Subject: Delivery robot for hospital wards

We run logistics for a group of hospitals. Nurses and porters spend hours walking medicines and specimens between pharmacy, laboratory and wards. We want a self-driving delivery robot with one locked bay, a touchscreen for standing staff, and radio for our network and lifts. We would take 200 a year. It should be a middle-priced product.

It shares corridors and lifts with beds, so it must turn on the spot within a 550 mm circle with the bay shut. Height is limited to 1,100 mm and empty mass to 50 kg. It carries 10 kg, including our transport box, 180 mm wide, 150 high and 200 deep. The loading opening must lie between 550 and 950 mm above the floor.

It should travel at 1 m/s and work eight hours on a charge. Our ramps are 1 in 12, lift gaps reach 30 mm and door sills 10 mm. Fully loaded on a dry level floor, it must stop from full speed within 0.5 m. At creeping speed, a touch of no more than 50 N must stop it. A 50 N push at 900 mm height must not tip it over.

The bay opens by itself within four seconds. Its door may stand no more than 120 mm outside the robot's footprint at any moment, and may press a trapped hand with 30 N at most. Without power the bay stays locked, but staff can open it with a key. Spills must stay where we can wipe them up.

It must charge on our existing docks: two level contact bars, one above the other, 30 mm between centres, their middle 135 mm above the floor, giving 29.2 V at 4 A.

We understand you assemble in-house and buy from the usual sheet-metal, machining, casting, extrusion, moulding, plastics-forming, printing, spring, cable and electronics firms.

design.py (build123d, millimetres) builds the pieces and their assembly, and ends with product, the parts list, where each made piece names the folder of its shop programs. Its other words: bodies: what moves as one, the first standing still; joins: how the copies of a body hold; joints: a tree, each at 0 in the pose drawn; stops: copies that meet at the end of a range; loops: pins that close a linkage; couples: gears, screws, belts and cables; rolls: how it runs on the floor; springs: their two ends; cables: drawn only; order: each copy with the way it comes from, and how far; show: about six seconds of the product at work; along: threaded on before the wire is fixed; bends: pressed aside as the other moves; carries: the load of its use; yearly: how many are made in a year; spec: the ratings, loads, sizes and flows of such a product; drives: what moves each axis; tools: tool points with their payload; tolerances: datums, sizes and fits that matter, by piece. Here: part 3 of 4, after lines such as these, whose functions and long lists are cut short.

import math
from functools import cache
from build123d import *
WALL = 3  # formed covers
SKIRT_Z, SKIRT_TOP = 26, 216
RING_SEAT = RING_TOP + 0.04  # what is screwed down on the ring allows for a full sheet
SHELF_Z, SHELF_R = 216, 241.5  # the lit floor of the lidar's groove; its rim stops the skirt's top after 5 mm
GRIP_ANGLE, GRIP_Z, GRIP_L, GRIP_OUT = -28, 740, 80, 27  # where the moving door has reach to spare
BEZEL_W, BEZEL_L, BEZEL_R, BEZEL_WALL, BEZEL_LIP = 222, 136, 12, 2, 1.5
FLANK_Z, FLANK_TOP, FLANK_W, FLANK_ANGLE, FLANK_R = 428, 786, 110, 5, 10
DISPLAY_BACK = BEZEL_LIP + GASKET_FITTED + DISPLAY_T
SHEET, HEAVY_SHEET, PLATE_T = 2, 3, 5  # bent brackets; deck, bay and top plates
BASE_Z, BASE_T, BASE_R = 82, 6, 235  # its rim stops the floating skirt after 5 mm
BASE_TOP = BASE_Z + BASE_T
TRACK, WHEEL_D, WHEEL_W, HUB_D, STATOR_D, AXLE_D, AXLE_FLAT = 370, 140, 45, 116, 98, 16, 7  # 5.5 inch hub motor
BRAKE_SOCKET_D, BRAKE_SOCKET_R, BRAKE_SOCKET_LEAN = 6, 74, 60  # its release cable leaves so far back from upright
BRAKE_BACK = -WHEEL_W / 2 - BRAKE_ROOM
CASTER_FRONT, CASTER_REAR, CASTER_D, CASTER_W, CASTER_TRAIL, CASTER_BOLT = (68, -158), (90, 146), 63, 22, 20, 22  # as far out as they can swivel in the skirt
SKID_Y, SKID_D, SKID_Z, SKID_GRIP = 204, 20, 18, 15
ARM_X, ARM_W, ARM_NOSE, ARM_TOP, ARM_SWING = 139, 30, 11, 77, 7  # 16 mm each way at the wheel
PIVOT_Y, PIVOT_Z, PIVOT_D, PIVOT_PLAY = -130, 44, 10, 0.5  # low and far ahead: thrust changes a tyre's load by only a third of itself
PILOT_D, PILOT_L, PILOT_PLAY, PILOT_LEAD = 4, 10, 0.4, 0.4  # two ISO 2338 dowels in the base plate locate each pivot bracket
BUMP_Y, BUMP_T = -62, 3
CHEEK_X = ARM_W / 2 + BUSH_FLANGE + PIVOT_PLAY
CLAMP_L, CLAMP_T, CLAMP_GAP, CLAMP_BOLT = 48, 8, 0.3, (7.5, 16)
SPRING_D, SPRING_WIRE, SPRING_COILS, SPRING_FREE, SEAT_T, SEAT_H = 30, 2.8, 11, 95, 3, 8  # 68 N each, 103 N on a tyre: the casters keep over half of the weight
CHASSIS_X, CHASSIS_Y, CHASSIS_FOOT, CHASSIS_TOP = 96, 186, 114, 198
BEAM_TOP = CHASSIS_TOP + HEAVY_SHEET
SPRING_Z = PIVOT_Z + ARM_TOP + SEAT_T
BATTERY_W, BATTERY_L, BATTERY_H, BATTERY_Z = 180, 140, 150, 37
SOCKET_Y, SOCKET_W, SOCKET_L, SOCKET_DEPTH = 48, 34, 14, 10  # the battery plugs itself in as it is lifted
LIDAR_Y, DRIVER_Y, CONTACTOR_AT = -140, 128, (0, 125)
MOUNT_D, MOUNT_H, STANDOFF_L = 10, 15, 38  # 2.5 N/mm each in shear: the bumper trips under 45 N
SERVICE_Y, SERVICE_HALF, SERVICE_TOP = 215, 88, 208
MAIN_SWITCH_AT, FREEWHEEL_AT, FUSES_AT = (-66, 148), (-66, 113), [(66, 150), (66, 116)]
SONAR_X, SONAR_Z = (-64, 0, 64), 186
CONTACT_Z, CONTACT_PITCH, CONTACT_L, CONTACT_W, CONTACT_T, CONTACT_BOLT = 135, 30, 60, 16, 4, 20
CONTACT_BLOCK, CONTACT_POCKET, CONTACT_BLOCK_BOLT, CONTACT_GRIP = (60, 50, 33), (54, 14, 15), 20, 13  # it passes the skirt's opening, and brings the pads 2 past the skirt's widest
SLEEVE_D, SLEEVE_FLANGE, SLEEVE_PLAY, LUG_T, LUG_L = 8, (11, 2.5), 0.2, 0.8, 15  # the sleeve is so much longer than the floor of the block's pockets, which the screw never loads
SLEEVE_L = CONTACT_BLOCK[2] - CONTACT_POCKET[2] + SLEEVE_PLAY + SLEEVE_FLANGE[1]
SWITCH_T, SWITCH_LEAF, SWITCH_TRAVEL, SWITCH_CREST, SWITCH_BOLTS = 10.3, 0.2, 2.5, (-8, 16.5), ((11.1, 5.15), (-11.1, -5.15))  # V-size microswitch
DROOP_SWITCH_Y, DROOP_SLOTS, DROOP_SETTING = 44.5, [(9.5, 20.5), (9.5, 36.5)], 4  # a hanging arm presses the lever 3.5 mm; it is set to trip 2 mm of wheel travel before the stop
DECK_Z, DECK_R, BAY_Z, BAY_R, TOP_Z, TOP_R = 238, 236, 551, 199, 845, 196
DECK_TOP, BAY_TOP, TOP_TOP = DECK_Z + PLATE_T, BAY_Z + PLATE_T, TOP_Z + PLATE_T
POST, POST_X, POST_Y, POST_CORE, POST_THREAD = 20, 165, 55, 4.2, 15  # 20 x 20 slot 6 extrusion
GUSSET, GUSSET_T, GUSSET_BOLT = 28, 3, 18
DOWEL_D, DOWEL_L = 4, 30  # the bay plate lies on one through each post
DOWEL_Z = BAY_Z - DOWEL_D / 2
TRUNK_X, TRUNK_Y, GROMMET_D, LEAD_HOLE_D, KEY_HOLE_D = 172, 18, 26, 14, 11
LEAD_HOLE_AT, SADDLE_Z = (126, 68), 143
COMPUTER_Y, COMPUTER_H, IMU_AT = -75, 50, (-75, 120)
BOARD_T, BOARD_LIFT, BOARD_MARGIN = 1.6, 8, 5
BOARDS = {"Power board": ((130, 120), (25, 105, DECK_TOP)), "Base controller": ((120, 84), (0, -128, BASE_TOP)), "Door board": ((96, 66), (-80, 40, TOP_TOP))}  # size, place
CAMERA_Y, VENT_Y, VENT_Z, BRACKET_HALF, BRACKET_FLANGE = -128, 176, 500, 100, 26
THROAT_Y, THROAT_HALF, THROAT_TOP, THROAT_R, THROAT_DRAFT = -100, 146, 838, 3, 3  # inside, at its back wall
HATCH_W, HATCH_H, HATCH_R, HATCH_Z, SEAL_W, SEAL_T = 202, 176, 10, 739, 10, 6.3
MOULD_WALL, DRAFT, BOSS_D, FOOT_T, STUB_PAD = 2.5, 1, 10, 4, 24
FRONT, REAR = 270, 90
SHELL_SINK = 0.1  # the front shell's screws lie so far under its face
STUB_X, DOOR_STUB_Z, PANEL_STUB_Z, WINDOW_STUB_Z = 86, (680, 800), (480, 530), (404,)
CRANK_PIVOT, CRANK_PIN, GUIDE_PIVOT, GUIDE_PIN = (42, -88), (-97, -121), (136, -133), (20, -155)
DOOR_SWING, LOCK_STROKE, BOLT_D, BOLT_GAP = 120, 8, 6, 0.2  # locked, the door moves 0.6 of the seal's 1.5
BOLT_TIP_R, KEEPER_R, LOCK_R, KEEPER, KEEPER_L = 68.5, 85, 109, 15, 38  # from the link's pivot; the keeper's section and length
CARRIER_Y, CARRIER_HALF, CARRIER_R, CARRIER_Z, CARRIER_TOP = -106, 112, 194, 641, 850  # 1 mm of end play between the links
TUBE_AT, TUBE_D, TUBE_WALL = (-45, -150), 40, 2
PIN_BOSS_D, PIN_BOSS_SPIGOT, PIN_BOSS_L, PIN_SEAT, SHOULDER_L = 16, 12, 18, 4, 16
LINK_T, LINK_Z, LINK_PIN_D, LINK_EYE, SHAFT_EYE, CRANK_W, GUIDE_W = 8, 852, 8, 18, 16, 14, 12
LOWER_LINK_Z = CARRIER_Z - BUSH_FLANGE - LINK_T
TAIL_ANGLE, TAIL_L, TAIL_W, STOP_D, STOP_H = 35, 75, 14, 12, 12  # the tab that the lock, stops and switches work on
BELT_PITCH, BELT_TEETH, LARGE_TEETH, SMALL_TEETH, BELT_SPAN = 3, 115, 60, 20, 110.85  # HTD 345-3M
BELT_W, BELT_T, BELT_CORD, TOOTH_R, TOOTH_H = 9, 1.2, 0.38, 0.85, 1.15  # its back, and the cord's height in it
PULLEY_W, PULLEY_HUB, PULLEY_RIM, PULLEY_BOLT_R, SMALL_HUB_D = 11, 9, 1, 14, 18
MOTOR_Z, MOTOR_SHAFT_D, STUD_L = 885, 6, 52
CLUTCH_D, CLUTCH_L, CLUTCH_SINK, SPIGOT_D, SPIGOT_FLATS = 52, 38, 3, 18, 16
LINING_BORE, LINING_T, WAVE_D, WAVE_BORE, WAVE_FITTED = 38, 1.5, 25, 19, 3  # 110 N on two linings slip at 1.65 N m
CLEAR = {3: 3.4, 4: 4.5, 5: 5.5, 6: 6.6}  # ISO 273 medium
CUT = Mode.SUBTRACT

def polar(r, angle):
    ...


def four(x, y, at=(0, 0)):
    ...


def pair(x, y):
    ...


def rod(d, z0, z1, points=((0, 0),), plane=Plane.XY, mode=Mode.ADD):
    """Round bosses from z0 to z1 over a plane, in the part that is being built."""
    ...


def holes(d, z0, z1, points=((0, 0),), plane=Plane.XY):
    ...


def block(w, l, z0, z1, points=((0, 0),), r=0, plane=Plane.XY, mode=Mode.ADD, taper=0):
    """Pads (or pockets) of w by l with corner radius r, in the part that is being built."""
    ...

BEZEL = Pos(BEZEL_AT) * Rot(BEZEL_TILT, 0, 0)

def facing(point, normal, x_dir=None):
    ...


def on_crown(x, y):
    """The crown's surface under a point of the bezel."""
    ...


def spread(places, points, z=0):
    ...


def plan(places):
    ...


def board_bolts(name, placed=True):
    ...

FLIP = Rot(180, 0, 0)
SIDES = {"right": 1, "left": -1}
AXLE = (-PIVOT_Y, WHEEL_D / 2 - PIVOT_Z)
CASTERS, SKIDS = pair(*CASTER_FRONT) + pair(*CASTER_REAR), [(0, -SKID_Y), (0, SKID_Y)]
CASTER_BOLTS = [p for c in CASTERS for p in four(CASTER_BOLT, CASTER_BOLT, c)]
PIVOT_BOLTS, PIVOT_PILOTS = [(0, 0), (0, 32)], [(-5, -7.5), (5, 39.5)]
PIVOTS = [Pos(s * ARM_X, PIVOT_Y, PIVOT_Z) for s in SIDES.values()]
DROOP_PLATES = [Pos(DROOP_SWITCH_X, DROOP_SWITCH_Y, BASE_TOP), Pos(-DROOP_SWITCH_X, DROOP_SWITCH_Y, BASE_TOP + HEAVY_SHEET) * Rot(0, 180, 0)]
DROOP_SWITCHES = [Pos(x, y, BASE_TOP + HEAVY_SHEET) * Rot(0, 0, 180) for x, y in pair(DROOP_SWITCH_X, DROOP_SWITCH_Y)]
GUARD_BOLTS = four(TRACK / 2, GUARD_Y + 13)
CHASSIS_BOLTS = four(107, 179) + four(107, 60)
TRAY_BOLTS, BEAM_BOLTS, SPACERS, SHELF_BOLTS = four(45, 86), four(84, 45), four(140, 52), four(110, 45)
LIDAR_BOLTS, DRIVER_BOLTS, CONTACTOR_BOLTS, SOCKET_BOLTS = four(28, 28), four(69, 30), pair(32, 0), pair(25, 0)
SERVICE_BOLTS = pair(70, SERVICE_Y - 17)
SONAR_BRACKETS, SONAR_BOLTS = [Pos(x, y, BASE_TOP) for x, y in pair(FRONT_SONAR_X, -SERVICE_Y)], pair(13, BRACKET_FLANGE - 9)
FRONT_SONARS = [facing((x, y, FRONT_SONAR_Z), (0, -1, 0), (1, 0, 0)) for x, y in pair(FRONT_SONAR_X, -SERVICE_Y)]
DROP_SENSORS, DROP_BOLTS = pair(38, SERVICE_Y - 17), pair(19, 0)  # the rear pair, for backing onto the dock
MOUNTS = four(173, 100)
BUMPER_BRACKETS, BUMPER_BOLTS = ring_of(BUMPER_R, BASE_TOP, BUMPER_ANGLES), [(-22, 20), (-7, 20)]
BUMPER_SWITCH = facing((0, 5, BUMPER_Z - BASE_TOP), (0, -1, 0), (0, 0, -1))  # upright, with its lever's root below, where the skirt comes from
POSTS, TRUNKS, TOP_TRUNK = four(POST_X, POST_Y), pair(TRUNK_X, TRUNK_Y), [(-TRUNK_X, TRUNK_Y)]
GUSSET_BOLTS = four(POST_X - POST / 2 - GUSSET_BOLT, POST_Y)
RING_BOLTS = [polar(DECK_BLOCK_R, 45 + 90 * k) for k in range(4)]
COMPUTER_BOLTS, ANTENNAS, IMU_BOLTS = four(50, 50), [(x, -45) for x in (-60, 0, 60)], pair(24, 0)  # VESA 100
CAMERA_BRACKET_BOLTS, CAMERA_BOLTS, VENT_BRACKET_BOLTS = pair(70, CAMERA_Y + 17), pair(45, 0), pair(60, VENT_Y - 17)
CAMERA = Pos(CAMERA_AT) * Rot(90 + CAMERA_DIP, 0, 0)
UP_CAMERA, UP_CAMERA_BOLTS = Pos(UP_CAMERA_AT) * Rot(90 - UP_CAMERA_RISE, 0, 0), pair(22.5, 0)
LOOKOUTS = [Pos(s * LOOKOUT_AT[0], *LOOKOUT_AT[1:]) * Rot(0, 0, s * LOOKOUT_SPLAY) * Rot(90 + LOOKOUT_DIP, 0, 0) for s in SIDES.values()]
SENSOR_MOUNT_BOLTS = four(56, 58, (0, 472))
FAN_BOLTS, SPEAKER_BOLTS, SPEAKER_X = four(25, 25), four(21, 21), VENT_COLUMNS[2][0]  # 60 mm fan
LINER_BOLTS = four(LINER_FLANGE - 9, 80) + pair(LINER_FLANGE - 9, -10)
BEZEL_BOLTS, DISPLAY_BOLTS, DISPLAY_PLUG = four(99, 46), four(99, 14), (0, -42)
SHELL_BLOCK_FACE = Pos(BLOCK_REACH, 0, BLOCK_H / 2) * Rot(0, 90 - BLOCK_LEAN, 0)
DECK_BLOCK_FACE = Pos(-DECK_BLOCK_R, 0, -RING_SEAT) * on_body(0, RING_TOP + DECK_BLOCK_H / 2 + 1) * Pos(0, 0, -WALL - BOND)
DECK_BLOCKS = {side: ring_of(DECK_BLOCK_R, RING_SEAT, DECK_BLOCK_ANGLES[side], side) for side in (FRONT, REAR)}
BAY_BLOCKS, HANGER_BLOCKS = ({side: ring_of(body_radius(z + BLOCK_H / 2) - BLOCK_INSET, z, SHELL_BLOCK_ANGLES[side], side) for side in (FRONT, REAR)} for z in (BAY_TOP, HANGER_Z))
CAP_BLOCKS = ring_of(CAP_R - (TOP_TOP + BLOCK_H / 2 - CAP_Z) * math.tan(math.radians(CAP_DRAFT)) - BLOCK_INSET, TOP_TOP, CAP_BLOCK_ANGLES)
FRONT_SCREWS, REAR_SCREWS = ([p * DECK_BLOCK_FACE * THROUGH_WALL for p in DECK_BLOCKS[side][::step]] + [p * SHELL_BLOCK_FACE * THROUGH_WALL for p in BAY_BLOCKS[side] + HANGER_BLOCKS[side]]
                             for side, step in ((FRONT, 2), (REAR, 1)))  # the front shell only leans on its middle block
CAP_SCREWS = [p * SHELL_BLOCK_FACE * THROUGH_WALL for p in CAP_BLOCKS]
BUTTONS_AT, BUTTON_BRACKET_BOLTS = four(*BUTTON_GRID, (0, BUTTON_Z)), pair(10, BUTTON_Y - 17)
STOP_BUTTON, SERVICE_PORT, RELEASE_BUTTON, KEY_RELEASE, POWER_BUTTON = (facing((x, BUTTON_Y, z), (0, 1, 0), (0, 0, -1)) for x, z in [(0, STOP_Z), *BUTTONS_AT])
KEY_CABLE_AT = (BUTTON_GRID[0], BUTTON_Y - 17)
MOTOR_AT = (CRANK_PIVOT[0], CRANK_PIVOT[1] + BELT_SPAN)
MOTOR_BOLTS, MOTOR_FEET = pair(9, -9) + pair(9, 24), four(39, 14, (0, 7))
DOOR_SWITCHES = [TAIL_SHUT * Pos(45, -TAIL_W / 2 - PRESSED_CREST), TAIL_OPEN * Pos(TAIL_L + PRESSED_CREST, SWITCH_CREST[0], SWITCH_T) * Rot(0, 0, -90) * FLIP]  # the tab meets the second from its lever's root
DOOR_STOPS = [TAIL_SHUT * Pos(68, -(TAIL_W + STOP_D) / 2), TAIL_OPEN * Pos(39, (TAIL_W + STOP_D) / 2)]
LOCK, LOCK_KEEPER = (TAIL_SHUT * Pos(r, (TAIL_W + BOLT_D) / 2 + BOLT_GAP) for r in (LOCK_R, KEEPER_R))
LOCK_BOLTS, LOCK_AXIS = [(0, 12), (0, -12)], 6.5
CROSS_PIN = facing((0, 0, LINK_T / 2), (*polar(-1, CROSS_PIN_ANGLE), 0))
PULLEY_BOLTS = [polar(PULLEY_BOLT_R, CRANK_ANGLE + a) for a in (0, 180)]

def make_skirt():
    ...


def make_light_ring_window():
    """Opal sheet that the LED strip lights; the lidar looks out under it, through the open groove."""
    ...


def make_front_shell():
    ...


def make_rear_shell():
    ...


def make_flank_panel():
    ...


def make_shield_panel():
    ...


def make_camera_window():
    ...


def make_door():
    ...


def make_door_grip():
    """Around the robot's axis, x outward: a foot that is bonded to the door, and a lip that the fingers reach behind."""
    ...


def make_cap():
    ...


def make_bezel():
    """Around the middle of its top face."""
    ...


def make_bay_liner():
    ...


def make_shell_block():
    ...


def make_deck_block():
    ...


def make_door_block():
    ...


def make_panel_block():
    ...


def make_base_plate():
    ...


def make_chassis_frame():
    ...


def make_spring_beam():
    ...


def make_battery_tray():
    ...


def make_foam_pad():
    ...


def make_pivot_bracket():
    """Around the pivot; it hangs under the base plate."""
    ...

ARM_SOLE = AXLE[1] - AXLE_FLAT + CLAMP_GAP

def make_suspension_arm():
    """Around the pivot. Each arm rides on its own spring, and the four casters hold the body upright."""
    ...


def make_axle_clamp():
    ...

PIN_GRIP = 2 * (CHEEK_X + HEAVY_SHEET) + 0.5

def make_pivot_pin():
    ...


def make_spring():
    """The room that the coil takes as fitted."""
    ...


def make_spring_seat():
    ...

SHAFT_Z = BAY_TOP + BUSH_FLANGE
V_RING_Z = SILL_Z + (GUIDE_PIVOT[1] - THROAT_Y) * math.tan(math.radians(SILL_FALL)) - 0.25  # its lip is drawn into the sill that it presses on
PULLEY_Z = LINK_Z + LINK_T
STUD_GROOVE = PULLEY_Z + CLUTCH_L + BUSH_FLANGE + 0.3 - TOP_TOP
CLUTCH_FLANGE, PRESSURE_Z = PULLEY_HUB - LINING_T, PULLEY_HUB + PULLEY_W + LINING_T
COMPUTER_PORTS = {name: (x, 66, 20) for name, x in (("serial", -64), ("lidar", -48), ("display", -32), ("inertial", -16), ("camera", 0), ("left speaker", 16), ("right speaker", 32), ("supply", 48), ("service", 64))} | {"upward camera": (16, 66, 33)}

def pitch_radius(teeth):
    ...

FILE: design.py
def make_toothed_belt():
    """Around the large pulley."""
    lean = math.degrees(math.asin(pitch_radius(LARGE_TEETH - SMALL_TEETH) / BELT_SPAN))

    def loop(grow):
        large, small = pitch_radius(LARGE_TEETH) + grow, pitch_radius(SMALL_TEETH) + grow
        (ax, ay), (bx, by) = polar(large, lean), polar(small, lean)
        with BuildLine(mode=Mode.PRIVATE) as run:
            RadiusArc((0, -large), (ax, ay), -large)
            Line((ax, ay), (bx, BELT_SPAN + by))
            ThreePointArc((bx, BELT_SPAN + by), (0, BELT_SPAN + small), (-bx, BELT_SPAN + by))
            Line((-bx, BELT_SPAN + by), (-ax, ay))
            RadiusArc((-ax, ay), (0, -large), -large)
        return run.wire()

    back, cord, land = loop(BELT_T - BELT_CORD), loop(0), loop(-BELT_CORD)
    first = cord.param_at_point((0, -pitch_radius(LARGE_TEETH)))
    spots = [(first + k / BELT_TEETH) % 1 for k in range(BELT_TEETH)]
    with BuildPart() as part:
        with BuildSketch():
            add(Face(back))
            add(Face(land), mode=CUT)
            with Locations(*[Location(cord @ u, math.degrees(math.atan2((cord % u).Y, (cord % u).X)) + 90) for u in spots]):
                SlotOverall(2 * (BELT_CORD + TOOTH_H), 2 * TOOTH_R)
            add(Face(back), mode=Mode.INTERSECT)
        extrude(amount=BELT_W, dir=(0, 0, 1))
    return part.part


def make_lock_solenoid():
    with BuildPart() as part:
        block(10, 31, 0, SHEET, r=2)
        block(30, 16, 0, 13)
        holes(BOLT_D + 0.1, -15, 13.5, [(0, LOCK_AXIS)], Plane.YZ)
        holes(CLEAR[3], 0, SHEET, LOCK_BOLTS)
    return part.part


def make_lock_bolt():
    with BuildPart() as part:
        rod(BOLT_D, BOLT_TIP_R - LOCK_R, 13.5 - LOCK_STROKE, [(0, LOCK_AXIS)], Plane.YZ)
        tip = faces().sort_by(Axis.X)[0]
        chamfer(tip.edges(), 0.6, 2, reference=tip)
    return part.part


# ================================================================ copies, in the order of assembly
PLACES, BODIES, JOINS = {}, {"frame": []}, []
ABOVE, BELOW, AHEAD, BEHIND = (0, 0, 1), (0, 0, -1), (0, -1, 0), (0, 1, 0)
HERE = [Location()]


def axis_of(place):
    return [round(v, 5) for v in Plane(place).z_dir]


def level(points, z, turn=Location()):
    return [Pos(x, y, z) * turn for x, y in points]


def fit(piece, places, body="frame", to=None, by=None):
    """Lists copies of a piece, each joined to one copy or to one of a list, and gives their names."""
    listed = PLACES.setdefault(piece, [])
    names = [f"{piece}-{len(listed) + k + 1}" for k in range(len(places))]
    listed += places
    BODIES.setdefault(body, []).extend(names)
    if to:
        JOINS.extend([name, to if isinstance(to, str) else to[k], by] for k, name in enumerate(names))
    return names


def put(names, way=None, travel=60):
    return [{"put": names, **({"from": list(way), "travel": travel} if way else {})}]


def drive(piece, places, body="frame", to=None, by=None, travel=35):
    """Steps for screws and the like, each of which goes in along its own z."""
    ways = {}
    for name, place in zip(fit(piece, places, body, to, by), places):
        ways.setdefault(tuple(axis_of(place)), []).append(name)
    return [step for way, names in ways.items() for step in put(names, way, travel)]


def group(name, steps, way, travel):
    return [{"group": name, "steps": steps}, *put(["@" + name], way, travel)]


def switches(places, lever="Microswitch lever"):
    """One that lies on its back is screwed from its other face."""
    steps, screws = [], []
    for place in places:
        seat = FLIP if axis_of(place)[2] < 0 else Pos(0, 0, SWITCH_T)
        steps += put(fit("Microswitch", [place]) + fit(lever, [place]), axis_of(place * seat), 30)
        screws += [p * seat for p in spread([place], SWITCH_BOLTS)]
    return steps + drive("Cap screw M3x14, nylon patch", screws, travel=20)


def washered(places):
    return [*drive("Wide washer M4", places), *drive("Button screw M4x8, nylon patch", [p * Pos(0, 0, 1) for p in places])]


def board(name):
    at = BOARDS[name][1]
    return [*drive("Standoff M3x8", level(board_bolts(name), at[2])), *put(fit(name, [Pos(at) * Pos(0, 0, BOARD_LIFT)]), ABOVE, 40), *drive("Button screw M3x6, thread lock", level(board_bolts(name), at[2] + BOARD_LIFT + BOARD_T))]


def panel_parts(piece, nut, places, grip):
    return [*drive(piece, places, travel=55), *drive(nut, [p * Pos(0, 0, -grip) * FLIP for p in places], travel=50)]

def stubs(piece, y, heights, cover, body="frame"):
    """Steps that screw blocks to their web, which locates them; the cover is bonded to them later, on the robot, with shims in its gaps."""
    places, steps = [facing((s * STUB_X, y, z), AHEAD, (s, 0, 0)) for z in heights for s in SIDES.values()], []
    for name, place in zip(fit(piece, places, body, cover, "glue"), places):
        steps += group(name.lower(), [*put([name]), *drive("Insert M4x8", [place * FLIP], body, name, "press")], AHEAD, 60)
    return steps + drive("Button screw M4x10, nylon patch", [p * Pos(0, 0, -HEAVY_SHEET) * FLIP for p in places], body)


def caster_steps():
    steps = []
    for k, place in enumerate(level(CASTERS, BASE_Z), 1):
        wheel = place * Pos(0, CASTER_TRAIL, CASTER_D / 2 - BASE_Z) * Rot(0, 90, 0)
        steps += put(fit("Caster plate", [place]) + fit("Caster fork", [place], f"caster fork {k}") + fit("Caster wheel", [wheel], f"caster wheel {k}"), BELOW, 100)
    return steps + drive("Button screw M5x8, thread lock", level(CASTER_BOLTS, BASE_Z - 3, FLIP))


def suspension_steps(side, pivot):
    s, arm, wheel = SIDES[side], f"{side} arm", f"{side} wheel"
    out, inward = (s, 0, 0), (-s, 0, 0)
    across = lambda x, way, at=(0, 0): pivot * facing((s * x, *at), way, BELOW)
    hub, sole, seat = [facing((s * TRACK / 2, 0, WHEEL_D / 2), out, BELOW)], pivot * Pos(0, AXLE[0], ARM_SOLE - CLAMP_GAP - CLAMP_T), pivot * Pos(0, AXLE[0], ARM_TOP)
    bracket, link = fit("Pivot bracket", [pivot]), fit("Suspension arm", [pivot], arm)
    stator, clamp = fit("Hub motor stator", hub, arm), fit("Axle clamp", [sole], arm)
    JOINS.append([clamp[0], stator[0], "clamp"])
    pin = fit("Pivot pin", [across(CHEEK_X + HEAVY_SHEET, inward)])
    return [
        *put(fit("Bump stop", [Pos(s * ARM_X, BUMP_Y, BASE_TOP) * FLIP], to="Base plate-1", by="glue"), ABOVE),
        *put(fit("Bump stop", [Pos(s * ARM_X, BUMP_Y, BASE_Z)], to="Base plate-1", by="glue"), BELOW),
        {"group": arm, "steps": [
            *put(link),
            *drive("Arm bush", [across(ARM_W / 2, out), across(-ARM_W / 2, inward)], arm, link[0], "press"),
            *group(f"{side} bracket", [*put(bracket), *drive("Clinch nut M5", [p * FLIP for p in spread([pivot], PIVOT_BOLTS, BASE_Z - HEAVY_SHEET - PIVOT_Z)], to=bracket[0], by="press")], AHEAD, 80),
            *put(pin, out),
            *put(fit("E-clip 8", [across(CHEEK_X + HEAVY_SHEET - PIN_GRIP, inward)], to=pin, by="snap"), ABOVE),
            *put(stator + fit("Hub brake", [hub[0] * Rot(0, 0, -s * BRAKE_SOCKET_LEAN)], arm) + fit("Hub motor rotor", hub, wheel) + fit("Hub bearing", spread(hub, [(0, 0)], 10) + spread(hub, [(0, 0)], -20), wheel) + fit("Tyre", hub, wheel), BELOW, 100),
            *put(clamp, BELOW),
            *drive("Cap screw M6x20, thread lock", [p * FLIP for p in spread([sole], four(*CLAMP_BOLT))], arm),
            *drive("Spring seat", [seat], arm),
            *drive("Button screw M5x16, thread lock", [seat * Pos(0, 0, SEAT_H)], arm),
        ]},
        {"put": ["@" + arm], "path": [[0, 0, BASE_T - PILOT_L - 1], [s * 130, 0, 0]]},  # in from the side, then up onto its dowels
        *drive("Button screw M5x12, thread lock", spread([pivot], PIVOT_BOLTS, BASE_TOP - PIVOT_Z)),
    ]


def on_service_bracket(x, z, out=0):
    return facing((x, SERVICE_Y + out, z), BEHIND, (-1, 0, 0))


def contact_steps():
    """From outside, through the skirt's opening."""
    contacts = [on_service_bracket(0, CONTACT_Z + s * CONTACT_PITCH / 2, CONTACT_BLOCK[2]) for s in (1, -1)]
    sleeves = [p * FLIP for p in spread(contacts, pair(CONTACT_BOLT, 0))]
    washers = [p * Pos(0, 0, SLEEVE_L + LUG_T * (k % 2)) for k, p in enumerate(sleeves)]
    return [
        *group("charging contacts", [
            *put(fit("Contact block", [on_service_bracket(0, CONTACT_Z)])),
            *drive("Terminal sleeve", sleeves),
            *drive("Charging contact", contacts),
            *drive("Countersunk screw M4x35", spread(contacts, pair(CONTACT_BOLT, 0), CONTACT_T)),
            *drive("Ring lug", [p * Pos(0, 0, SLEEVE_L) for p in sleeves[1::2]]),
            *drive("Conical washer M4", washers),
            *drive("Lock nut M4", [p * Pos(0, 0, 1) for p in washers]),
        ], BEHIND, 60),
        *drive("Cap screw M4x20, nylon patch", [on_service_bracket(x, z, CONTACT_GRIP) for x, z in pair(CONTACT_BLOCK_BOLT, CONTACT_Z)]),
    ]


def base_steps():
    sensors, socket = level(DROP_SENSORS, BASE_Z, FLIP), [Pos(0, SOCKET_Y, CHASSIS_TOP - SHEET) * FLIP]
    return [
        *put(fit("Base plate", [Pos(0, 0, BASE_Z)])),
        *drive("Pilot dowel", level(plan(spread(PIVOTS, PIVOT_PILOTS)), BASE_TOP - PILOT_L), to="Base plate-1", by="press"),
        *drive("Motor lead grommet", level(pair(*LEAD_HOLE_AT), BASE_Z), to="Base plate-1", by="snap"),
        *[step for side, pivot in zip(SIDES, PIVOTS) for step in suspension_steps(side, pivot)],
        *caster_steps(),
        *put(fit("Skid", level(SKIDS, SKID_Z)), BELOW),
        *drive("Cap screw M6x20, thread lock", level(SKIDS, BASE_Z - SKID_GRIP, FLIP), travel=75),
        *put(fit("Switch plate", DROOP_PLATES), ABOVE),
        *washered(level(plan(spread(DROOP_PLATES, DROOP_SLOTS)), BASE_TOP + HEAVY_SHEET)),
        *switches(DROOP_SWITCHES),
        *drive("Wheel guard", level(pair(TRACK / 2, 0), BASE_TOP), travel=90),
        *drive("Button screw M4x8, nylon patch", level(GUARD_BOLTS, BASE_TOP + SHEET)),
        *drive("Bumper bracket", BUMPER_BRACKETS),
        *washered(spread(BUMPER_BRACKETS, BUMPER_BOLTS, HEAVY_SHEET)),
        *switches([p * BUMPER_SWITCH for p in BUMPER_BRACKETS]),
        *drive("Drop sensor", sensors),
        *drive("Button screw M3x6, thread lock", spread(sensors, DROP_BOLTS, 1.5)),
        *group("service bracket", [
            *put(fit("Service bracket", HERE)),
            *drive("Clinch nut M4", [on_service_bracket(x, z, -SHEET) * FLIP for x, z in pair(CONTACT_BLOCK_BOLT, CONTACT_Z)], to="Service bracket-1", by="press"),
        ], ABOVE, 60),
        *drive("Button screw M5x8, thread lock", level(SERVICE_BOLTS, BASE_TOP + SHEET)),
        *drive("Sonar bracket", SONAR_BRACKETS),
        *drive("Button screw M4x8, nylon patch", spread(SONAR_BRACKETS, SONAR_BOLTS, SHEET)),
        *panel_parts("Ultrasonic sensor", "Panel nut M18", FRONT_SONARS, SHEET),
        *panel_parts("Main switch", "Panel nut M22", [on_service_bracket(*MAIN_SWITCH_AT)], SHEET),
        *panel_parts("Freewheel knob", "Panel nut M22", [on_service_bracket(*FREEWHEEL_AT)], SHEET),
        *panel_parts("Ultrasonic sensor", "Panel nut M18", [on_service_bracket(x, SONAR_Z) for x in SONAR_X], SHEET),
        *[step for piece, at in zip(("Fuse holder", "Branch fuse holder"), FUSES_AT) for step in panel_parts(piece, "Panel nut M22", [on_service_bracket(*at)], SHEET)],
        *put(fit("Contactor", level([CONTACTOR_AT], BASE_TOP)), ABOVE),
        *drive("Button screw M4x8, nylon patch", spread(PLACES["Contactor"], CONTACTOR_BOLTS, SHEET)),
        *board("Base controller"),
        *group("chassis", [
            *put(fit("Chassis frame", [Pos(0, 0, BASE_TOP)])),
            *drive("Clinch nut M5", level(BEAM_BOLTS, CHASSIS_TOP - SHEET, FLIP), to="Chassis frame-1", by="press"),
            *drive("Clinch nut M4", spread([Pos(0, DRIVER_Y, CHASSIS_TOP - SHEET) * FLIP], DRIVER_BOLTS), to="Chassis frame-1", by="press"),
            *drive("Foam pad", [Pos(0, 0, CHASSIS_TOP - SHEET) * FLIP], to="Chassis frame-1", by="glue"),
            *drive("Clinch nut M3", [p * FLIP for p in spread(socket, SOCKET_BOLTS, -SHEET)], to="Chassis frame-1", by="press"),
            *drive("Battery connector", socket),
            *drive("Button screw M3x6, thread lock", spread(socket, SOCKET_BOLTS, SHEET)),
            *put(fit("Lidar", [Pos(0, LIDAR_Y, CHASSIS_TOP)]) + fit("Servo driver", [Pos(0, DRIVER_Y, CHASSIS_TOP)]), ABOVE),
            *drive("Button screw M3x6, thread lock", [p * FLIP for p in spread(PLACES["Lidar"], LIDAR_BOLTS, -SHEET)]),
            *drive("Button screw M4x8, nylon patch", spread(PLACES["Servo driver"], DRIVER_BOLTS, SHEET)),
        ], ABOVE, 150),
        *drive("Button screw M5x8, thread lock", level(CHASSIS_BOLTS, BASE_TOP + SHEET)),
        *drive("Cable saddle", [facing((s * CHASSIS_X, LEAD_HOLE_AT[1], SADDLE_Z), (s, 0, 0), BEHIND) for s in SIDES.values()], to="Chassis frame-1", by="glue", travel=25),
        *put(fit("Spring", level(pair(ARM_X, 0), SPRING_Z)), ABOVE, 120),
        *group("spring beam", [
            *put(fit("Spring beam", [Pos(0, 0, CHASSIS_TOP)])),
            *drive("Clinch nut M5", level(pair(ARM_X, 0), BEAM_TOP), to="Spring beam-1", by="press"),
            *drive("Spring seat", level(pair(ARM_X, 0), CHASSIS_TOP, FLIP)),
            *drive("Deck spacer", level(SPACERS, BEAM_TOP)),
            *drive("Button screw M5x16, thread lock", level(pair(ARM_X, 0), CHASSIS_TOP - SEAT_H, FLIP)),
            *drive("Button screw M5x8, thread lock", level(SPACERS, CHASSIS_TOP, FLIP)),
        ], ABOVE, 80),
        *drive("Button screw M5x8, thread lock", level(BEAM_BOLTS, BEAM_TOP)),
        *drive("Standoff M4x15", level(SHELF_BOLTS, BEAM_TOP)),
        *group("groove shelf", [
            *put(fit("Groove shelf", HERE)),
            *drive("Lidar seal", [Pos(0, LIDAR_Y)], to="Groove shelf-1", by="snap"),
            *drive("Drip lip", HERE, to="Groove shelf-1", by="glue"),
        ], ABOVE, 50),
        *washered(level(SHELF_BOLTS, SHELF_Z + WALL)),
        *group("battery", [*put(fit("Battery tray", [Pos(0, 0, BATTERY_Z)])), *put(fit("Battery", [Pos(0, 0, BATTERY_Z)]), ABOVE)], BELOW, 200),
        *drive("Button screw M5x8, thread lock", level(TRAY_BOLTS, BASE_Z - SHEET, FLIP)),
    ]


def trunk_holder(side, z):
    s = SIDES[side]
    place = Pos(s * POST_X, POST_Y - POST / 2, z) * Rot(0, 90 - 90 * s, 0)
    return put(fit("Trunk holder", [place], to=f"Post-{POSTS.index((s * POST_X, POST_Y)) + 1}", by="clamp"), ABOVE, TOP_Z + 30 - z)


def frame_steps():
    corners = [Pos(x - math.copysign(POST / 2, x), y, BAY_Z) * Rot(0, 0, 180 * (x > 0)) for x, y in POSTS]
    slots = [p * Pos(0, 0, -GUSSET_BOLT) * Rot(0, 90, 0) for p in corners]
    fan, speakers = [facing((0, VENT_Y, VENT_Z), BEHIND, (-1, 0, 0))], [facing((x, VENT_Y - SHEET, z), AHEAD, (1, 0, 0)) for x, z in pair(SPEAKER_X, VENT_Z)]
    return [
        *group("deck", [
            *put(fit("Deck", [Pos(0, 0, DECK_Z)])),
            *put(fit("LED strip", [Pos(0, 0, DECK_Z)], to="Deck-1", by="glue"), BELOW),
            *drive("Grommet", level(TRUNKS, DECK_Z), to="Deck-1", by="snap"),
            *put(fit("Computer", [Pos(0, COMPUTER_Y, DECK_TOP)]) + fit("Inertial unit", level([IMU_AT], DECK_TOP)), ABOVE),
            *drive("Button screw M4x10, nylon patch", [p * FLIP for p in spread(PLACES["Computer"], COMPUTER_BOLTS, -PLATE_T)]),
            *drive("Antenna", spread(PLACES["Computer"], ANTENNAS, COMPUTER_H)),
            *drive("Button screw M3x6, thread lock", spread(PLACES["Inertial unit"], IMU_BOLTS, SHEET)),
            *board("Power board"),
            *drive("Post", level(POSTS, DECK_TOP)),
            *drive("Button screw M5x16, thread lock", level(POSTS, DECK_Z, FLIP)),
        ], ABOVE, 60),
        *drive("Button screw M5x16, thread lock", level(SPACERS, DECK_TOP)),
        *put(fit("Light ring window", HERE), ABOVE, 650),
        *drive("Button screw M4x8, nylon patch", level(RING_BOLTS, RING_SEAT)),
        *trunk_holder("right", 450),
        *trunk_holder("left", 450),
        *put(fit("Slot nut", slots), ABOVE, 340),
        *put(fit("Gusset", corners), ABOVE, 340),
        *drive("Button screw M5x8, thread lock", [p * Pos(0, 0, GUSSET_T) for p in slots]),  # tightened once the plate lies on its dowels
        *drive("Dowel", [facing((x, y, DOWEL_Z), (0, y, 0)) * Pos(0, 0, -DOWEL_L / 2) for x, y in POSTS], to=[f"Post-{k + 1}" for k in range(len(POSTS))], by="press"),
        *group("bay plate", [
            *put(fit("Bay plate", [Pos(0, 0, BAY_Z)])),
            *drive("Grommet", level(TRUNKS, BAY_Z), to="Bay plate-1", by="snap"),
            *drive("Link bush", level([GUIDE_PIVOT], BAY_TOP), to="Bay plate-1", by="press"),
            *drive("Foam pad", level([(0, -50), (0, 90)], BAY_TOP), to="Bay plate-1", by="glue"),
            *group("vent bracket", [
                *put(fit("Vent bracket", HERE)),
                *drive("Clinch nut M3", [p * FLIP for p in spread(fan, FAN_BOLTS, -SHEET) + spread(speakers, SPEAKER_BOLTS, -SHEET)], to="Vent bracket-1", by="press"),
            ], BELOW, 60),
            *drive("Button screw M4x8, nylon patch", level(VENT_BRACKET_BOLTS, BAY_Z - SHEET, FLIP)),
            *drive("Fan", fan),
            *drive("Cap screw M3x14, nylon patch", spread(fan, FAN_BOLTS, 10)),
            *drive("Speaker", speakers),
            *drive("Button screw M3x6, thread lock", spread(speakers, SPEAKER_BOLTS, SHEET)),
        ], ABOVE, 400),
        *drive("Button screw M5x8, thread lock", level(GUSSET_BOLTS, BAY_Z - GUSSET_T, FLIP)),
        *trunk_holder("right", 575),
        *trunk_holder("left", 715),
    ]


def door_steps():
    crank, motor = Pos(*CRANK_PIVOT, LINK_Z), Pos(*MOTOR_AT, MOTOR_Z)
    on_hub, spring = (lambda z: level([CRANK_PIVOT], PULLEY_Z + z)), PRESSURE_Z + HEAVY_SHEET
    shaft = fit("Guide shaft", level([GUIDE_PIVOT], SHAFT_Z), "guide links")
    JOINS.append(["Spring pin-1", "Upper guide link-1", "press"])
    pins = level([CRANK_PIN, GUIDE_PIN], CARRIER_TOP) + level([GUIDE_PIN], CARRIER_Z, FLIP)
    screws = [p * Pos(0, 0, SHOULDER_L - PIN_SEAT) for p in pins]
    return [
        *group("bay liner", [
            *put(fit("Bay liner", HERE)),
            *put(fit("Bay throat", HERE, to="Bay liner-1", by="glue"), AHEAD),
            *drive("Door seal", [facing((0, THROAT_Y, HATCH_Z), AHEAD, (1, 0, 0))], to="Bay throat-1", by="glue"),
        ], ABOVE, 320),
        *group("door linkage", [
            *group("guide shaft", [
                *put(shaft),
                *put(fit("Lower guide link", level([GUIDE_PIVOT], LOWER_LINK_Z), "guide links", shaft, "weld"), BELOW, 100),  # TIG
                *drive("Link bush", level([GUIDE_PIN], LOWER_LINK_Z + LINK_T), "guide links", "Lower guide link-1", "press"),
                *put(fit("V-ring", level([GUIDE_PIVOT], V_RING_Z), "guide links", shaft, "press"), BELOW, 80),
            ], None, 0),
            *group("door carrier", [
                *put(fit("Door carrier", HERE, "door")),
                *put(fit("Pin boss", pins[:2], "door", "Door carrier-1", "weld"), BELOW, 30),
                *put(fit("Pin boss", pins[2:], "door", "Door carrier-1", "weld"), ABOVE, 30),
                *put(fit("Torsion tube", level([TUBE_AT], CARRIER_Z + HEAVY_SHEET), "door", "Door carrier-1", "weld"), AHEAD, 80),
                *stubs("Door block", CARRIER_Y - HEAVY_SHEET, DOOR_STUB_Z, "Door-1", "door"),
            ], ABOVE, 240),
            *drive("Shoulder screw", screws[2:], "door"),  # in the robot it is reached with the door open
        ], ABOVE, 320),
        *group("top plate", [
            *put(fit("Top plate", [Pos(0, 0, TOP_Z)])),
            *drive("Grommet", level(TOP_TRUNK, TOP_Z), to="Top plate-1", by="snap"),
            *drive("Neck bush", level([GUIDE_PIVOT], TOP_Z, FLIP), to="Top plate-1", by="press"),
            *drive("Standoff M4x80", level(plan(HANGER_BLOCKS[FRONT] + HANGER_BLOCKS[REAR]), TOP_Z, FLIP)),
            *drive("Door stop", DOOR_STOPS),
            *drive("Countersunk screw M5x12, thread lock", level(plan(DOOR_STOPS), TOP_Z, FLIP)),
            *drive("Pulley stud", level([CRANK_PIVOT], TOP_TOP)),
            *drive("Countersunk screw M4x12, thread lock", level([CRANK_PIVOT], TOP_Z, FLIP)),
        ], ABOVE, 60),
        *drive("Button screw M5x16, thread lock", level(POSTS, TOP_TOP)),
        *drive("Button screw M4x8, nylon patch", level(LINER_BOLTS, TOP_Z - WALL, FLIP)),
        *group("upper guide link", [
            *put(fit("Upper guide link", level([GUIDE_PIVOT], LINK_Z), "guide links")),
            *drive("Link bush", level([GUIDE_PIN], LINK_Z, FLIP), "guide links", "Upper guide link-1", "press"),
        ], ABOVE, 40),
        *drive("Spring pin", [Pos(*GUIDE_PIVOT, LINK_Z) * CROSS_PIN], "guide links", shaft, "press"),
        *group("driven link", [
            *put(fit("Driven link", [crank], "driven link")),
            *drive("Link bush", level([CRANK_PIVOT, CRANK_PIN], LINK_Z, FLIP), "driven link", "Driven link-1", "press"),
            *drive("Clutch hub", on_hub(0), "driven link"),
            *drive("Link bush", on_hub(CLUTCH_L), "driven link", "Clutch hub-1", "press"),
            *drive("Button screw M4x10, nylon patch", spread(on_hub(CLUTCH_FLANGE - CLUTCH_SINK), PULLEY_BOLTS), "driven link", travel=50),  # tightened with a pin through both bushes
            *drive("Friction lining", on_hub(CLUTCH_FLANGE), "driven link", "Clutch hub-1", "glue"),
            *group("large pulley", [*put(fit("Large pulley", on_hub(PULLEY_HUB), "driven link")), *drive("Pulley bush", on_hub(PULLEY_HUB + 0.5), "driven link", "Large pulley-1", "press")], ABOVE, 40),
            *group("pressure plate", [*put(fit("Pressure plate", on_hub(PRESSURE_Z), "driven link")), *put(fit("Friction lining", on_hub(PRESSURE_Z - LINING_T), "driven link", "Pressure plate-1", "glue"), BELOW)], ABOVE, 40),
            *drive("Wave spring washer", on_hub(spring), "driven link"),
            *drive("Panel nut M18", on_hub(spring + WAVE_FITTED), "driven link"),  # set on a torque gauge, and locked by the second
            *drive("Panel nut M18", on_hub(spring + WAVE_FITTED + 4), "driven link"),
        ], ABOVE, 50),
        *put(fit("E-clip 6", level([CRANK_PIVOT], TOP_TOP + STUD_GROOVE), to="Pulley stud-1", by="snap"), (-1, 0, 0), 40),
        *switches(DOOR_SWITCHES[:1], "Microswitch lever, pressed"),
        *switches(DOOR_SWITCHES[1:]),
        *drive("Lock keeper", [LOCK_KEEPER]),
        *drive("Cap screw M5x20, thread lock", spread([LOCK_KEEPER], LOCK_BOLTS, KEEPER)),  # tightened on a feeler gauge between bolt and tab
        *put(fit("Lock solenoid", [LOCK]) + fit("Lock bolt", [LOCK], "lock bolt"), (*polar(1, TAIL_ANGLE), 0), 40),
        *drive("Button screw M3x6, thread lock", spread([LOCK], LOCK_BOLTS, SHEET)),
        *group("door motor", [
            *put(fit("Motor bracket", level([MOTOR_AT], TOP_TOP))),
            *put(fit("Door gearmotor", [motor]) + fit("Door gearmotor shaft", [motor], "motor pulley"), ABOVE),
            *drive("Button screw M3x6, thread lock", [p * FLIP for p in spread([motor], MOTOR_BOLTS, -SHEET)]),
            *put(fit("Small pulley", level([MOTOR_AT], PULLEY_Z), "motor pulley"), BELOW, 40),
            *drive("Set screw M4x6, thread lock", [facing((MOTOR_AT[0], MOTOR_AT[1] + MOTOR_SHAFT_D / 2 + 5.5, PULLEY_Z + PULLEY_HUB / 2), BEHIND)], "motor pulley"),
        ], ABOVE, 60),
        {"put": fit("Toothed belt", level([CRANK_PIVOT], PULLEY_Z + PULLEY_HUB + (PULLEY_W - BELT_W) / 2)), "in_place": "wound"},  # endless: slipped over both pulleys while the bracket is loose, then tensioned in its slots
        *washered(spread([motor], MOTOR_FEET, TOP_TOP + SHEET - MOTOR_Z)),
        *board("Door board"),
        *drive("Shoulder screw", screws[:2], "door"),
        *group("buttons", [
            *put(fit("Button bracket", HERE)),
            *drive("Clinch nut M5", level(BUTTON_BRACKET_BOLTS, TOP_Z - HEAVY_SHEET, FLIP), to="Button bracket-1", by="press"),
            *panel_parts("Stop button", "Panel nut M22", [STOP_BUTTON], HEAVY_SHEET),
            *panel_parts("Service port", "Panel nut M22", [SERVICE_PORT], HEAVY_SHEET),
            *panel_parts("Push button", "Panel nut M19", [POWER_BUTTON], HEAVY_SHEET),
            *panel_parts("Release button", "Panel nut M19", [RELEASE_BUTTON], HEAVY_SHEET),
            *panel_parts("Key release", "Panel nut M19", [KEY_RELEASE], HEAVY_SHEET),
        ], BEHIND, 80),
        *drive("Button screw M5x12, thread lock", level(BUTTON_BRACKET_BOLTS, TOP_TOP)),
        *drive("Key cable grommet", level([KEY_CABLE_AT], TOP_Z - HEAVY_SHEET), to="Button bracket-1", by="snap"),
    ]


def screwed_blocks(piece, face, places, way=ABOVE):
    names = fit(piece, places)
    return [*put(names, way, 30), *drive("Insert M4x8", [p * face * Pos(0, 0, -0.1) for p in places], to=names, by="press")]


def shell_blocks(side):
    return [
        *screwed_blocks("Deck block", DECK_BLOCK_FACE, DECK_BLOCKS[side]),
        *screwed_blocks("Shell block", SHELL_BLOCK_FACE, BAY_BLOCKS[side]),
        *screwed_blocks("Shell block", SHELL_BLOCK_FACE, HANGER_BLOCKS[side], BELOW),
        *drive("Button screw M4x10, nylon patch", [p * Pos(0, 0, FOOT_T) for p in DECK_BLOCKS[side] + BAY_BLOCKS[side]] + [p * FLIP for p in HANGER_BLOCKS[side]]),
    ]


def cover_steps():
    bezel_screws, clamp_screws = [on_crown(*p) * FLIP for p in BEZEL_BOLTS], [p * FLIP for p in spread([BEZEL], DISPLAY_BOLTS, -DISPLAY_BACK)]
    mount_screws = [facing((x, CAMERA_Y, z), BEHIND) for x, z in SENSOR_MOUNT_BOLTS]
    return [
        *group("shield", [
            *put(fit("Camera bracket", HERE)),
            *group("sensors", [
                *put(fit("Sensor mount", HERE)),
                *drive("Insert M4x8", mount_screws, to="Sensor mount-1", by="press"),
                *drive("Insert M3x4", spread(LOOKOUTS, DROP_BOLTS), to="Sensor mount-1", by="press"),
                *drive("Drop sensor", LOOKOUTS),
                *drive("Button screw M3x6, thread lock", spread(LOOKOUTS, DROP_BOLTS, 1.5)),
                *drive("Depth camera", [CAMERA]),
                *drive("Upward depth camera", [UP_CAMERA]),
                *drive("Button screw M3x8, nylon patch", [p * FLIP for p in spread([CAMERA], CAMERA_BOLTS, -WALL) + spread([UP_CAMERA], UP_CAMERA_BOLTS, -WALL)]),
            ], AHEAD, 80),
            *drive("Button screw M4x10, nylon patch", [p * Pos(0, 0, HEAVY_SHEET) for p in mount_screws]),
            *stubs("Panel block", CAMERA_Y, PANEL_STUB_Z, "Shield panel-1"),
            *stubs("Panel block", CAMERA_Y, WINDOW_STUB_Z, "Camera window-1"),
        ], AHEAD, 160),
        *drive("Button screw M4x8, nylon patch", level(CAMERA_BRACKET_BOLTS, BAY_Z - HEAVY_SHEET, FLIP)),
        *put(fit("Shield panel", HERE, to="Bay throat-1", by="glue") + fit("Camera window", HERE), AHEAD, 80),  # on a bead of neutral silicone along the sill
        *shell_blocks(FRONT),
        *shell_blocks(REAR),
        *screwed_blocks("Shell block", SHELL_BLOCK_FACE, CAP_BLOCKS),
        *drive("Button screw M4x10, nylon patch", [p * Pos(0, 0, FOOT_T) for p in CAP_BLOCKS]),
        *group("cap", [
            *put(fit("Bezel", [BEZEL])),
            *drive("Insert M3x4", [p * Pos(0, 0, -0.1) for p in bezel_screws] + clamp_screws, to="Bezel-1", by="press"),
            *drive("Display gasket", [BEZEL * Pos(0, 0, -BEZEL_LIP) * FLIP], to="Bezel-1", by="glue"),
            *put(fit("Touchscreen", [BEZEL * Pos(0, 0, -DISPLAY_BACK)]), axis_of(BEZEL * FLIP)),
            *drive("Display clamp", [BEZEL * Pos(0, 0, -DISPLAY_BACK) * FLIP]),
            *drive("Button screw M3x6, thread lock", [p * Pos(0, 0, SHEET) for p in clamp_screws]),
            *put(fit("Cap", HERE), BELOW),
            *drive("Button screw M3x8, nylon patch", [p * Pos(0, 0, WALL + 0.01) for p in bezel_screws]),
        ], ABOVE, 140),
        *drive("Button screw M4x10, nylon patch", CAP_SCREWS),
        {"put": fit("Cap seal", HERE, to="Cap-1", by="glue"), "in_place": "wound"},
        *put(fit("Front shell", HERE), AHEAD, 280),
        *drive("Countersunk screw M4x10, nylon patch", [p * Pos(0, 0, -SHELL_SINK) for p in FRONT_SCREWS]),
        *put(fit("Door", HERE, "door"), AHEAD, 170),
        *put(fit("Door grip", [Rot(0, 0, FRONT + GRIP_ANGLE) * Pos(0, 0, GRIP_Z)], "door", "Door-1", "glue"), (*polar(1, FRONT + GRIP_ANGLE), 0), 40),
        *put(fit("Rear shell", HERE), BEHIND, 280),
        *drive("Button screw M4x10, nylon patch", REAR_SCREWS),
        *[step for s in SIDES.values() for step in put(fit("Flank panel", [Rot(0, 0, s * (90 + FLANK_ANGLE))], to="Rear shell-1", by="glue"), (s, 0, 0))],  # they only lap the front shell and its upper screws, and come off with the rear one
        *drive("Standoff M4x38", level(MOUNTS, BASE_Z, FLIP)),
        *drive("Rubber mount", level(MOUNTS, BASE_Z - STANDOFF_L, FLIP)),
        *put(fit("Skirt", HERE), BELOW, 230),
        *washered(level(MOUNTS, SKIRT_Z, FLIP)),
        *contact_steps(),
    ]


ORDER = [*base_steps(), *frame_steps(), *door_steps(), *cover_steps()]

# ================================================================ harness
PLUGS = {  # on each board, from its middle
    "Power board": {"battery": (57, -38), "charge": (57, -22), "coil": (59, 14), "right brake": (59, 34), "stop": (40, 54), "release": (4, 54), "power button": (-59, 2), "fan": (-23, -55),
                    "computer": (-57, -40), "base": (-59, -19), "door": (-59, 18), "left brake": (-59, 34)},
    "Base controller": {"rear bumper": (-40, -36), "front left drop": (-22, -36), "front left sonar": (-8, -36), "front right sonar": (8, -36), "front right drop": (22, -36), "front bumper": (40, -36), "left wheel": (-55, -23), "rear left drop": (-55, -9), "left sonar": (-55, 6), "ring": (-55, 22),
                        "right wheel": (55, -23), "rear right drop": (55, -9), "right sonar": (55, 6), "middle sonar": (55, 22), "supply": (-36, 36), "serial": (-16, 36), "door": (8, 36), "battery": (22, 36), "driver": (36, 36)},
    "Door board": {"supply": (-42, -12), "bus": (-42, 6), "motor": (42, 8), "lock": (42, -14), "shut": (24, -27), "open": (10, -27)},
}


def cable(d, colour, *corners, first="frame"):
    """Straight runs between the corners, joined by bends; its first run lies on the body first."""
    points = [Vector(c) for c in corners]
    through = []
    for k, (a, b) in enumerate(zip(points, points[1:])):
        way, ends = (b - a).normalized(), (k > 0) + (k < len(points) - 2)
        back = min(4.5 * d, ((b - a).length - 1) / max(ends, 1))
        for p in (a + way * back * (k > 0), b - way * back * (k < len(points) - 2)):
            through.append([first if k == 0 else "frame", [round(v, 1) for v in p], [round(v, 3) for v in way]])
    return {"d": d, "finish": f"{colour} rubber", "through": through}


def plug(name, socket, rise):
    """From a board's plug straight up."""
    at = Vector(BOARDS[name][1]) + Vector(*PLUGS[name][socket], BOARD_LIFT + BOARD_T)
    return [at, at + Vector(0, 0, rise)]

def port(name, out):
    at = Vector(0, COMPUTER_Y, DECK_TOP) + Vector(COMPUTER_PORTS[name])
    return [at, at + Vector(0, out, 0)]


def lead(place, *points):
    return [(place * Pos(p)).position for p in points]


def trunk(side, lane, *heights):
    """One of seven upright lanes through the grommets."""
    x, y = polar(6.5, 360 * lane / 7)
    return [(SIDES[side] * (TRUNK_X + x), TRUNK_Y + y, z) for z in heights]


def harness():
    power, base, door = ((lambda socket, rise, name=name: plug(name, socket, rise)) for name in BOARDS)
    fuse, branch, contactor, driver, switch, socket, knob = (PLACES[name][0] for name in ("Fuse holder", "Branch fuse holder", "Contactor", "Servo driver", "Main switch", "Battery connector", "Freewheel knob"))
    release = lambda k: lead(PLACES["Hub brake"][k], *[(-BRAKE_SOCKET_R - out, 0, BRAKE_BACK + BRAKE_SOCKET_D / 2) for out in (0, 28)])
    pole = lambda x, out: lead(socket, (x, -SOCKET_L / 2, 5), (x, -out, 5))
    tab = lambda place, out=12, x=0: lead(place, (x, -8, 5), (x, -8 - out, 5))
    bumper = lambda k, x: tab(BUMPER_BRACKETS[k] * BUMPER_SWITCH, 26, x)
    sonar = lambda x, out: lead(on_service_bracket(x, SONAR_Z), (0, 0, -16 - out), (0, 0, -16))
    lug = lambda k, *points: lead(PLACES["Ring lug"][k], (LUG_L - 6, 0, 2.4), (LUG_L + 14, 0, 2.4), *points)
    inlet = lambda s, y, out: lead(driver, (s * out, y, 10), (s * 66, y, 10))
    flank = lambda place, s, r: lead(place, (0, -s * r, -20), (0, -s * 45, -20))
    cables = [
        cable(4, "red", *pole(12, 40), *lead(fuse, (0, 0, -92), (0, 0, -48))),
        cable(4, "red", *lead(fuse, (9, 0, -40), (40, 16, -48)), *lead(switch, (-40, 31, -60), (0, 5, -60), (0, 5, -34))),
        cable(4, "red", *lead(switch, (0, -4, -34), (0, -4, -78)), (-30, 137, 134), *lead(contactor, (-3, 12, 46))),
        cable(4, "red", *lead(contactor, (3, 12, 46), (34, 12, 46)), *lead(branch, (0, 0, -78), (0, 0, -48))),
        cable(4, "red", *lead(contactor, (0, -12, 48), (0, -12, 72)), (112, 122, 160), *inlet(1, -6, 112)),
        cable(4, "black", *pole(-12, 40), (-60, 122, 162), (-112, 122, 162), *inlet(-1, -6, 112)),
        cable(3, "red", *lead(branch, (-9, 0, -40), (-21, 0, -48)), (87, 140, 122), (150, 130, 150), (176, 100, 182), *trunk("right", 1, 182, 290), *power("battery", 37)[::-1]),
        cable(3, "black", *pole(-4, 40), (60, 92, 168), (160, 92, 168), *trunk("right", 2, 190, 283), *[p + Vector(0, -3, 0) for p in power("battery", 30)[::-1]]),
        cable(3, "red", *lug(0, (LUG_L + 14, 0, 45)), (20, 160, 150), (44, 146, 140), (130, 146, 140), (184, 104, 176), *trunk("right", 0, 176, 304), *power("charge", 51)[::-1]),
        cable(3, "black", *lug(1, (LUG_L + 14, 0, 39)), (42, 162, 104), (42, 126, 104), (130, 138, 126), (192, 110, 170), *trunk("right", 6, 170, 311), *[p + Vector(0, 3, 0) for p in power("charge", 58)[::-1]]),
        cable(3, "grey", *lead(contactor, (26, 0, 28), (44, 0, 28)), (70, 100, 140), (112, 100, 150), (150, 78, 184), *trunk("right", 3, 184, 297), (110, 60, 297), *power("coil", 65)[::-1]),
        cable(3, "grey", *lead(contactor, (23, 5, 28), (23, 45, 40)), *lead(knob, (-36, 18, -44), (-10.5, 0, -30))),
        cable(4, "black", *release(0), (150, 125, 112), (104, 150, 106), (60, 116, 122), (30, 84, 124), (-61, 84, 124), *lead(knob, (-5, 0, -76), (-5, 0, -46)), first="right arm"),  # the brakes' Bowden cables
        cable(4, "black", *release(1), (-150, 128, 113), *lead(knob, (5, 0, -87), (5, 0, -46)), first="left arm"),
        cable(3, "violet", *pole(4, 32), (50, 84, 176), (80, 86, 150), (108, 86, 150), (108, -90, 150), *base("battery", 52)[::-1]),
        cable(4, "yellow", *power("stop", 100), (130, 24, 385), *trunk("right", 0, 400, 640), (188, 70, 655), (130, 145, 700), *flank(STOP_BUTTON, 1, 10)[::-1]),
        cable(3, "grey", *power("power button", 125), *trunk("left", 1, 415, 620), (-186, 70, 635), (-130, 145, 690), *flank(POWER_BUTTON, -1, 8)[::-1]),
        cable(3, "grey", *power("release", 105), *trunk("left", 4, 390, 600), (-190, 30, 606), (-186, 75, 612), (-130, 145, 660), *flank(RELEASE_BUTTON, -1, 8)[::-1]),
        cable(4, "black", *port("service", 25), (64, 16, 370), *trunk("right", 5, 370, 600), (190, 30, 610), (186, 75, 615), (130, 145, 660), *flank(SERVICE_PORT, 1, 11)[::-1]),
        cable(4, "black", *lead(KEY_RELEASE, (-8, 0, -17)), (*KEY_CABLE_AT, 885), (150, 80, 885), *lead(LOCK, (55, 0, LOCK_AXIS), (15, 0, LOCK_AXIS))),  # the key's Bowden cable
        cable(4, "black", *power("computer", 34), (48, 45, 287), *port("supply", 30)[::-1]),
        cable(2, "black", *power("fan", 160), (0, 181, 430), (0, 181, VENT_Z - 30)),
        cable(4, "black", *port("camera", 22), (0, 13, 475), *lead(CAMERA, (0, 0, -58), (0, 0, -8))),
        cable(4, "black", *port("upward camera", 32), (16, 23, 340), (20, -100, 365), *lead(UP_CAMERA, (0, 0, -30), (0, 0, -8))),
        cable(3, "black", *port("inertial", 45), (IMU_AT[0], 36, 255), (IMU_AT[0], IMU_AT[1] - 18, 255)),
        cable(4, "black", *port("display", 36), (-32, 27, 380), *trunk("left", 5, 380, 905), (-120, 130, 918), (0, 110, 920), *lead(on_crown(*DISPLAY_PLUG), (0, 0, -45), (0, 0, 0)), *lead(BEZEL, (*DISPLAY_PLUG, -DISPLAY_BACK - 3))),
        cable(4, "grey", *power("door", 110), *trunk("left", 3, 400, 891), *door("supply", 31)[::-1]),
        cable(4, "grey", *power("base", 60), *trunk("left", 3, 313, 192), (-166, -40, 192), (-112, -100, 168), *base("supply", 70)[::-1]),
        cable(3, "blue", *port("serial", 20), (-120, 11, 275), *trunk("left", 4, 275, 184), (-166, -42, 184), (-112, -94, 161), *base("serial", 63)[::-1]),
        cable(3, "black", *port("lidar", 30), (-110, 21, 290), *trunk("left", 5, 290, 207), (-168, -82, 207), (-20, -82, 207), (-20, LIDAR_Y + 38.5, 207)),
        cable(3, "violet", *door("bus", 38), *trunk("left", 0, 898, 172), (-174, -50, 172), (-112, -89, 154), *base("door", 56)[::-1]),
        cable(3, "white", *base("ring", 74), (-112, -110, 171), (-TRUNK_X, -40, 200), (-TRUNK_X, TRUNK_Y, 200), (-TRUNK_X, TRUNK_Y, 231), (-200, TRUNK_Y, 233), (11 - DECK_R, TRUNK_Y, DECK_Z - 2)),
        cable(3, "violet", *base("driver", 72), (104, -99, 170), (104, 85, 185), *inlet(1, -16, 100)),
        cable(3, "grey", *base("middle sonar", 58), (102, -110, 156), (102, 105, 156), (60, 105, 172), (0, 140, SONAR_Z), *sonar(0, 20)),
        cable(2, "grey", *base("front bumper", 20), (70, -150, 118), (112, -140, 124), *bumper(0, 8)[::-1]),
        cable(2, "grey", *bumper(0, 4), (102, -194, 192), *bumper(1, 4)[::-1]),
        cable(2, "grey", *bumper(1, 8), (-102, -194, 188), *bumper(2, 8)[::-1]),
        cable(2, "grey", *base("rear bumper", 30), (-70, -148, 128), (-108, -135, 128), (-108, 110, 128), *bumper(4, 8)[::-1]),
        cable(2, "grey", *bumper(4, -8), (-102, 194, 204), (102, 194, 204), *bumper(3, -8)[::-1]),
        cable(4, "black", *door("motor", 38), (-20, 120, 898), (MOTOR_AT[0], 120, 898), (MOTOR_AT[0], MOTOR_AT[1] + 74, 898)),
        cable(2, "black", *door("lock", 34), (-10, -14, 893), (100, -6, 892), *lead(LOCK, (10, 22, 10), (10, 8, 10))),
        cable(2, "grey", *door("shut", 28), (110, -25, 888), (128, -70, 872), *tab(DOOR_SWITCHES[0], 10)[::-1]),
        cable(2, "grey", *door("open", 20), (-74, -18, 880), *tab(DOOR_SWITCHES[1])[::-1]),
    ]
    for k, (side, s) in enumerate(SIDES.items()):
        axle, x = (s * (ARM_X - ARM_W / 2 + 6), 0, WHEEL_D / 2), s * LEAD_HOLE_AT[0]
        cables += [
            cable(6, "black", axle, (s * 102, 0, 70), (s * 102, 42, 56), *[(x, LEAD_HOLE_AT[1], z) for z in (50, 178)], *inlet(s, 8, 120), first=f"{side} arm"),
            cable(3, "orange", *power(f"{side} brake", 68), *trunk(side, 3 + 2 * s, 321, 204), (s * 180, 80, 206), *inlet(s, 16, 130)),
            cable(2, "grey", *base(f"front {side} drop", 48), (s * 70, -146, 146), (s * 114, -130, 150), (s * 168, -60, 178), *trunk(side, 5 - s, 178, 425), (s * 60, -60, 520), *lead(LOOKOUTS[k], (0, 0, -62), (0, 0, -7))),
            cable(2, "grey", *base(f"rear {side} drop", 18), (s * 103, -135, 116), (s * 103, 96, 116), (s * 48, 96, 112), (s * 48, 170, 100), (*DROP_SENSORS[k], 104), (*DROP_SENSORS[k], BASE_Z + 7)),
            cable(2, "grey", *base(f"{side} wheel", 24), (s * 113, -140, 122), (s * 113, 56, 112), *tab(DROOP_SWITCHES[k], 10)[::-1]),
            cable(3, "grey", *base(f"{side} sonar", 38), (s * 103, -123, 136), (s * 103, 112, 136), (s * 84, 112, 136), (s * 84, 150, SONAR_Z), *sonar(SONAR_X[1 + s], 22)),
            cable(3, "grey", *base(f"front {side} sonar", 66), *lead(FRONT_SONARS[k], (0, 0, -38), (0, 0, -16))),
            cable(2, "black", *port(f"{side} speaker", 14), (24 + s * 8, 5, 440), (s * SPEAKER_X, 125, VENT_Z), (s * SPEAKER_X, VENT_Y - SHEET - 22, VENT_Z)),
        ]
    return cables


if __name__ == "__main__":
    assembly = Compound(children=[
        *[place * make_skirt() for place in PLACES["Skirt"]],  # Skirt
        *[place * make_light_ring_window() for place in PLACES["Light ring window"]],  # Light ring window
        *[place * make_front_shell() for place in PLACES["Front shell"]],  # Front shell
        *[place * make_rear_shell() for place in PLACES["Rear shell"]],  # Rear shell
        *[place * make_flank_panel() for place in PLACES["Flank panel"]],  # Flank panel
        *[place * make_shield_panel() for place in PLACES["Shield panel"]],  # Shield panel
        *[place * make_camera_window() for place in PLACES["Camera window"]],  # Camera window
        *[place * make_door_grip() for place in PLACES["Door grip"]],  # Door grip
        *[place * make_door() for place in PLACES["Door"]],  # Door
        *[place * make_cap() for place in PLACES["Cap"]],  # Cap
        *[place * make_bezel() for place in PLACES["Bezel"]],  # Bezel
        *[place * make_bay_liner() for place in PLACES["Bay liner"]],  # Bay liner
        *[place * make_shell_block() for place in PLACES["Shell block"]],  # Shell block
        *[place * make_deck_block() for place in PLACES["Deck block"]],  # Deck block
        *[place * make_door_block() for place in PLACES["Door block"]],  # Door block
        *[place * make_panel_block() for place in PLACES["Panel block"]],  # Panel block
        *[place * make_base_plate() for place in PLACES["Base plate"]],  # Base plate
        *[place * make_chassis_frame() for place in PLACES["Chassis frame"]],  # Chassis frame
        *[place * make_spring_beam() for place in PLACES["Spring beam"]],  # Spring beam
        *[place * make_battery_tray() for place in PLACES["Battery tray"]],  # Battery tray
        *[place * make_foam_pad() for place in PLACES["Foam pad"]],  # Foam pad
        *[place * make_pivot_bracket() for place in PLACES["Pivot bracket"]],  # Pivot bracket
        *[place * make_suspension_arm() for place in PLACES["Suspension arm"]],  # Suspension arm
        *[place * make_axle_clamp() for place in PLACES["Axle clamp"]],  # Axle clamp
        *[place * make_pivot_pin() for place in PLACES["Pivot pin"]],  # Pivot pin
        *[place * make_spring() for place in PLACES["Spring"]],  # Spring
        *[place * make_spring_seat() for place in PLACES["Spring seat"]],  # Spring seat
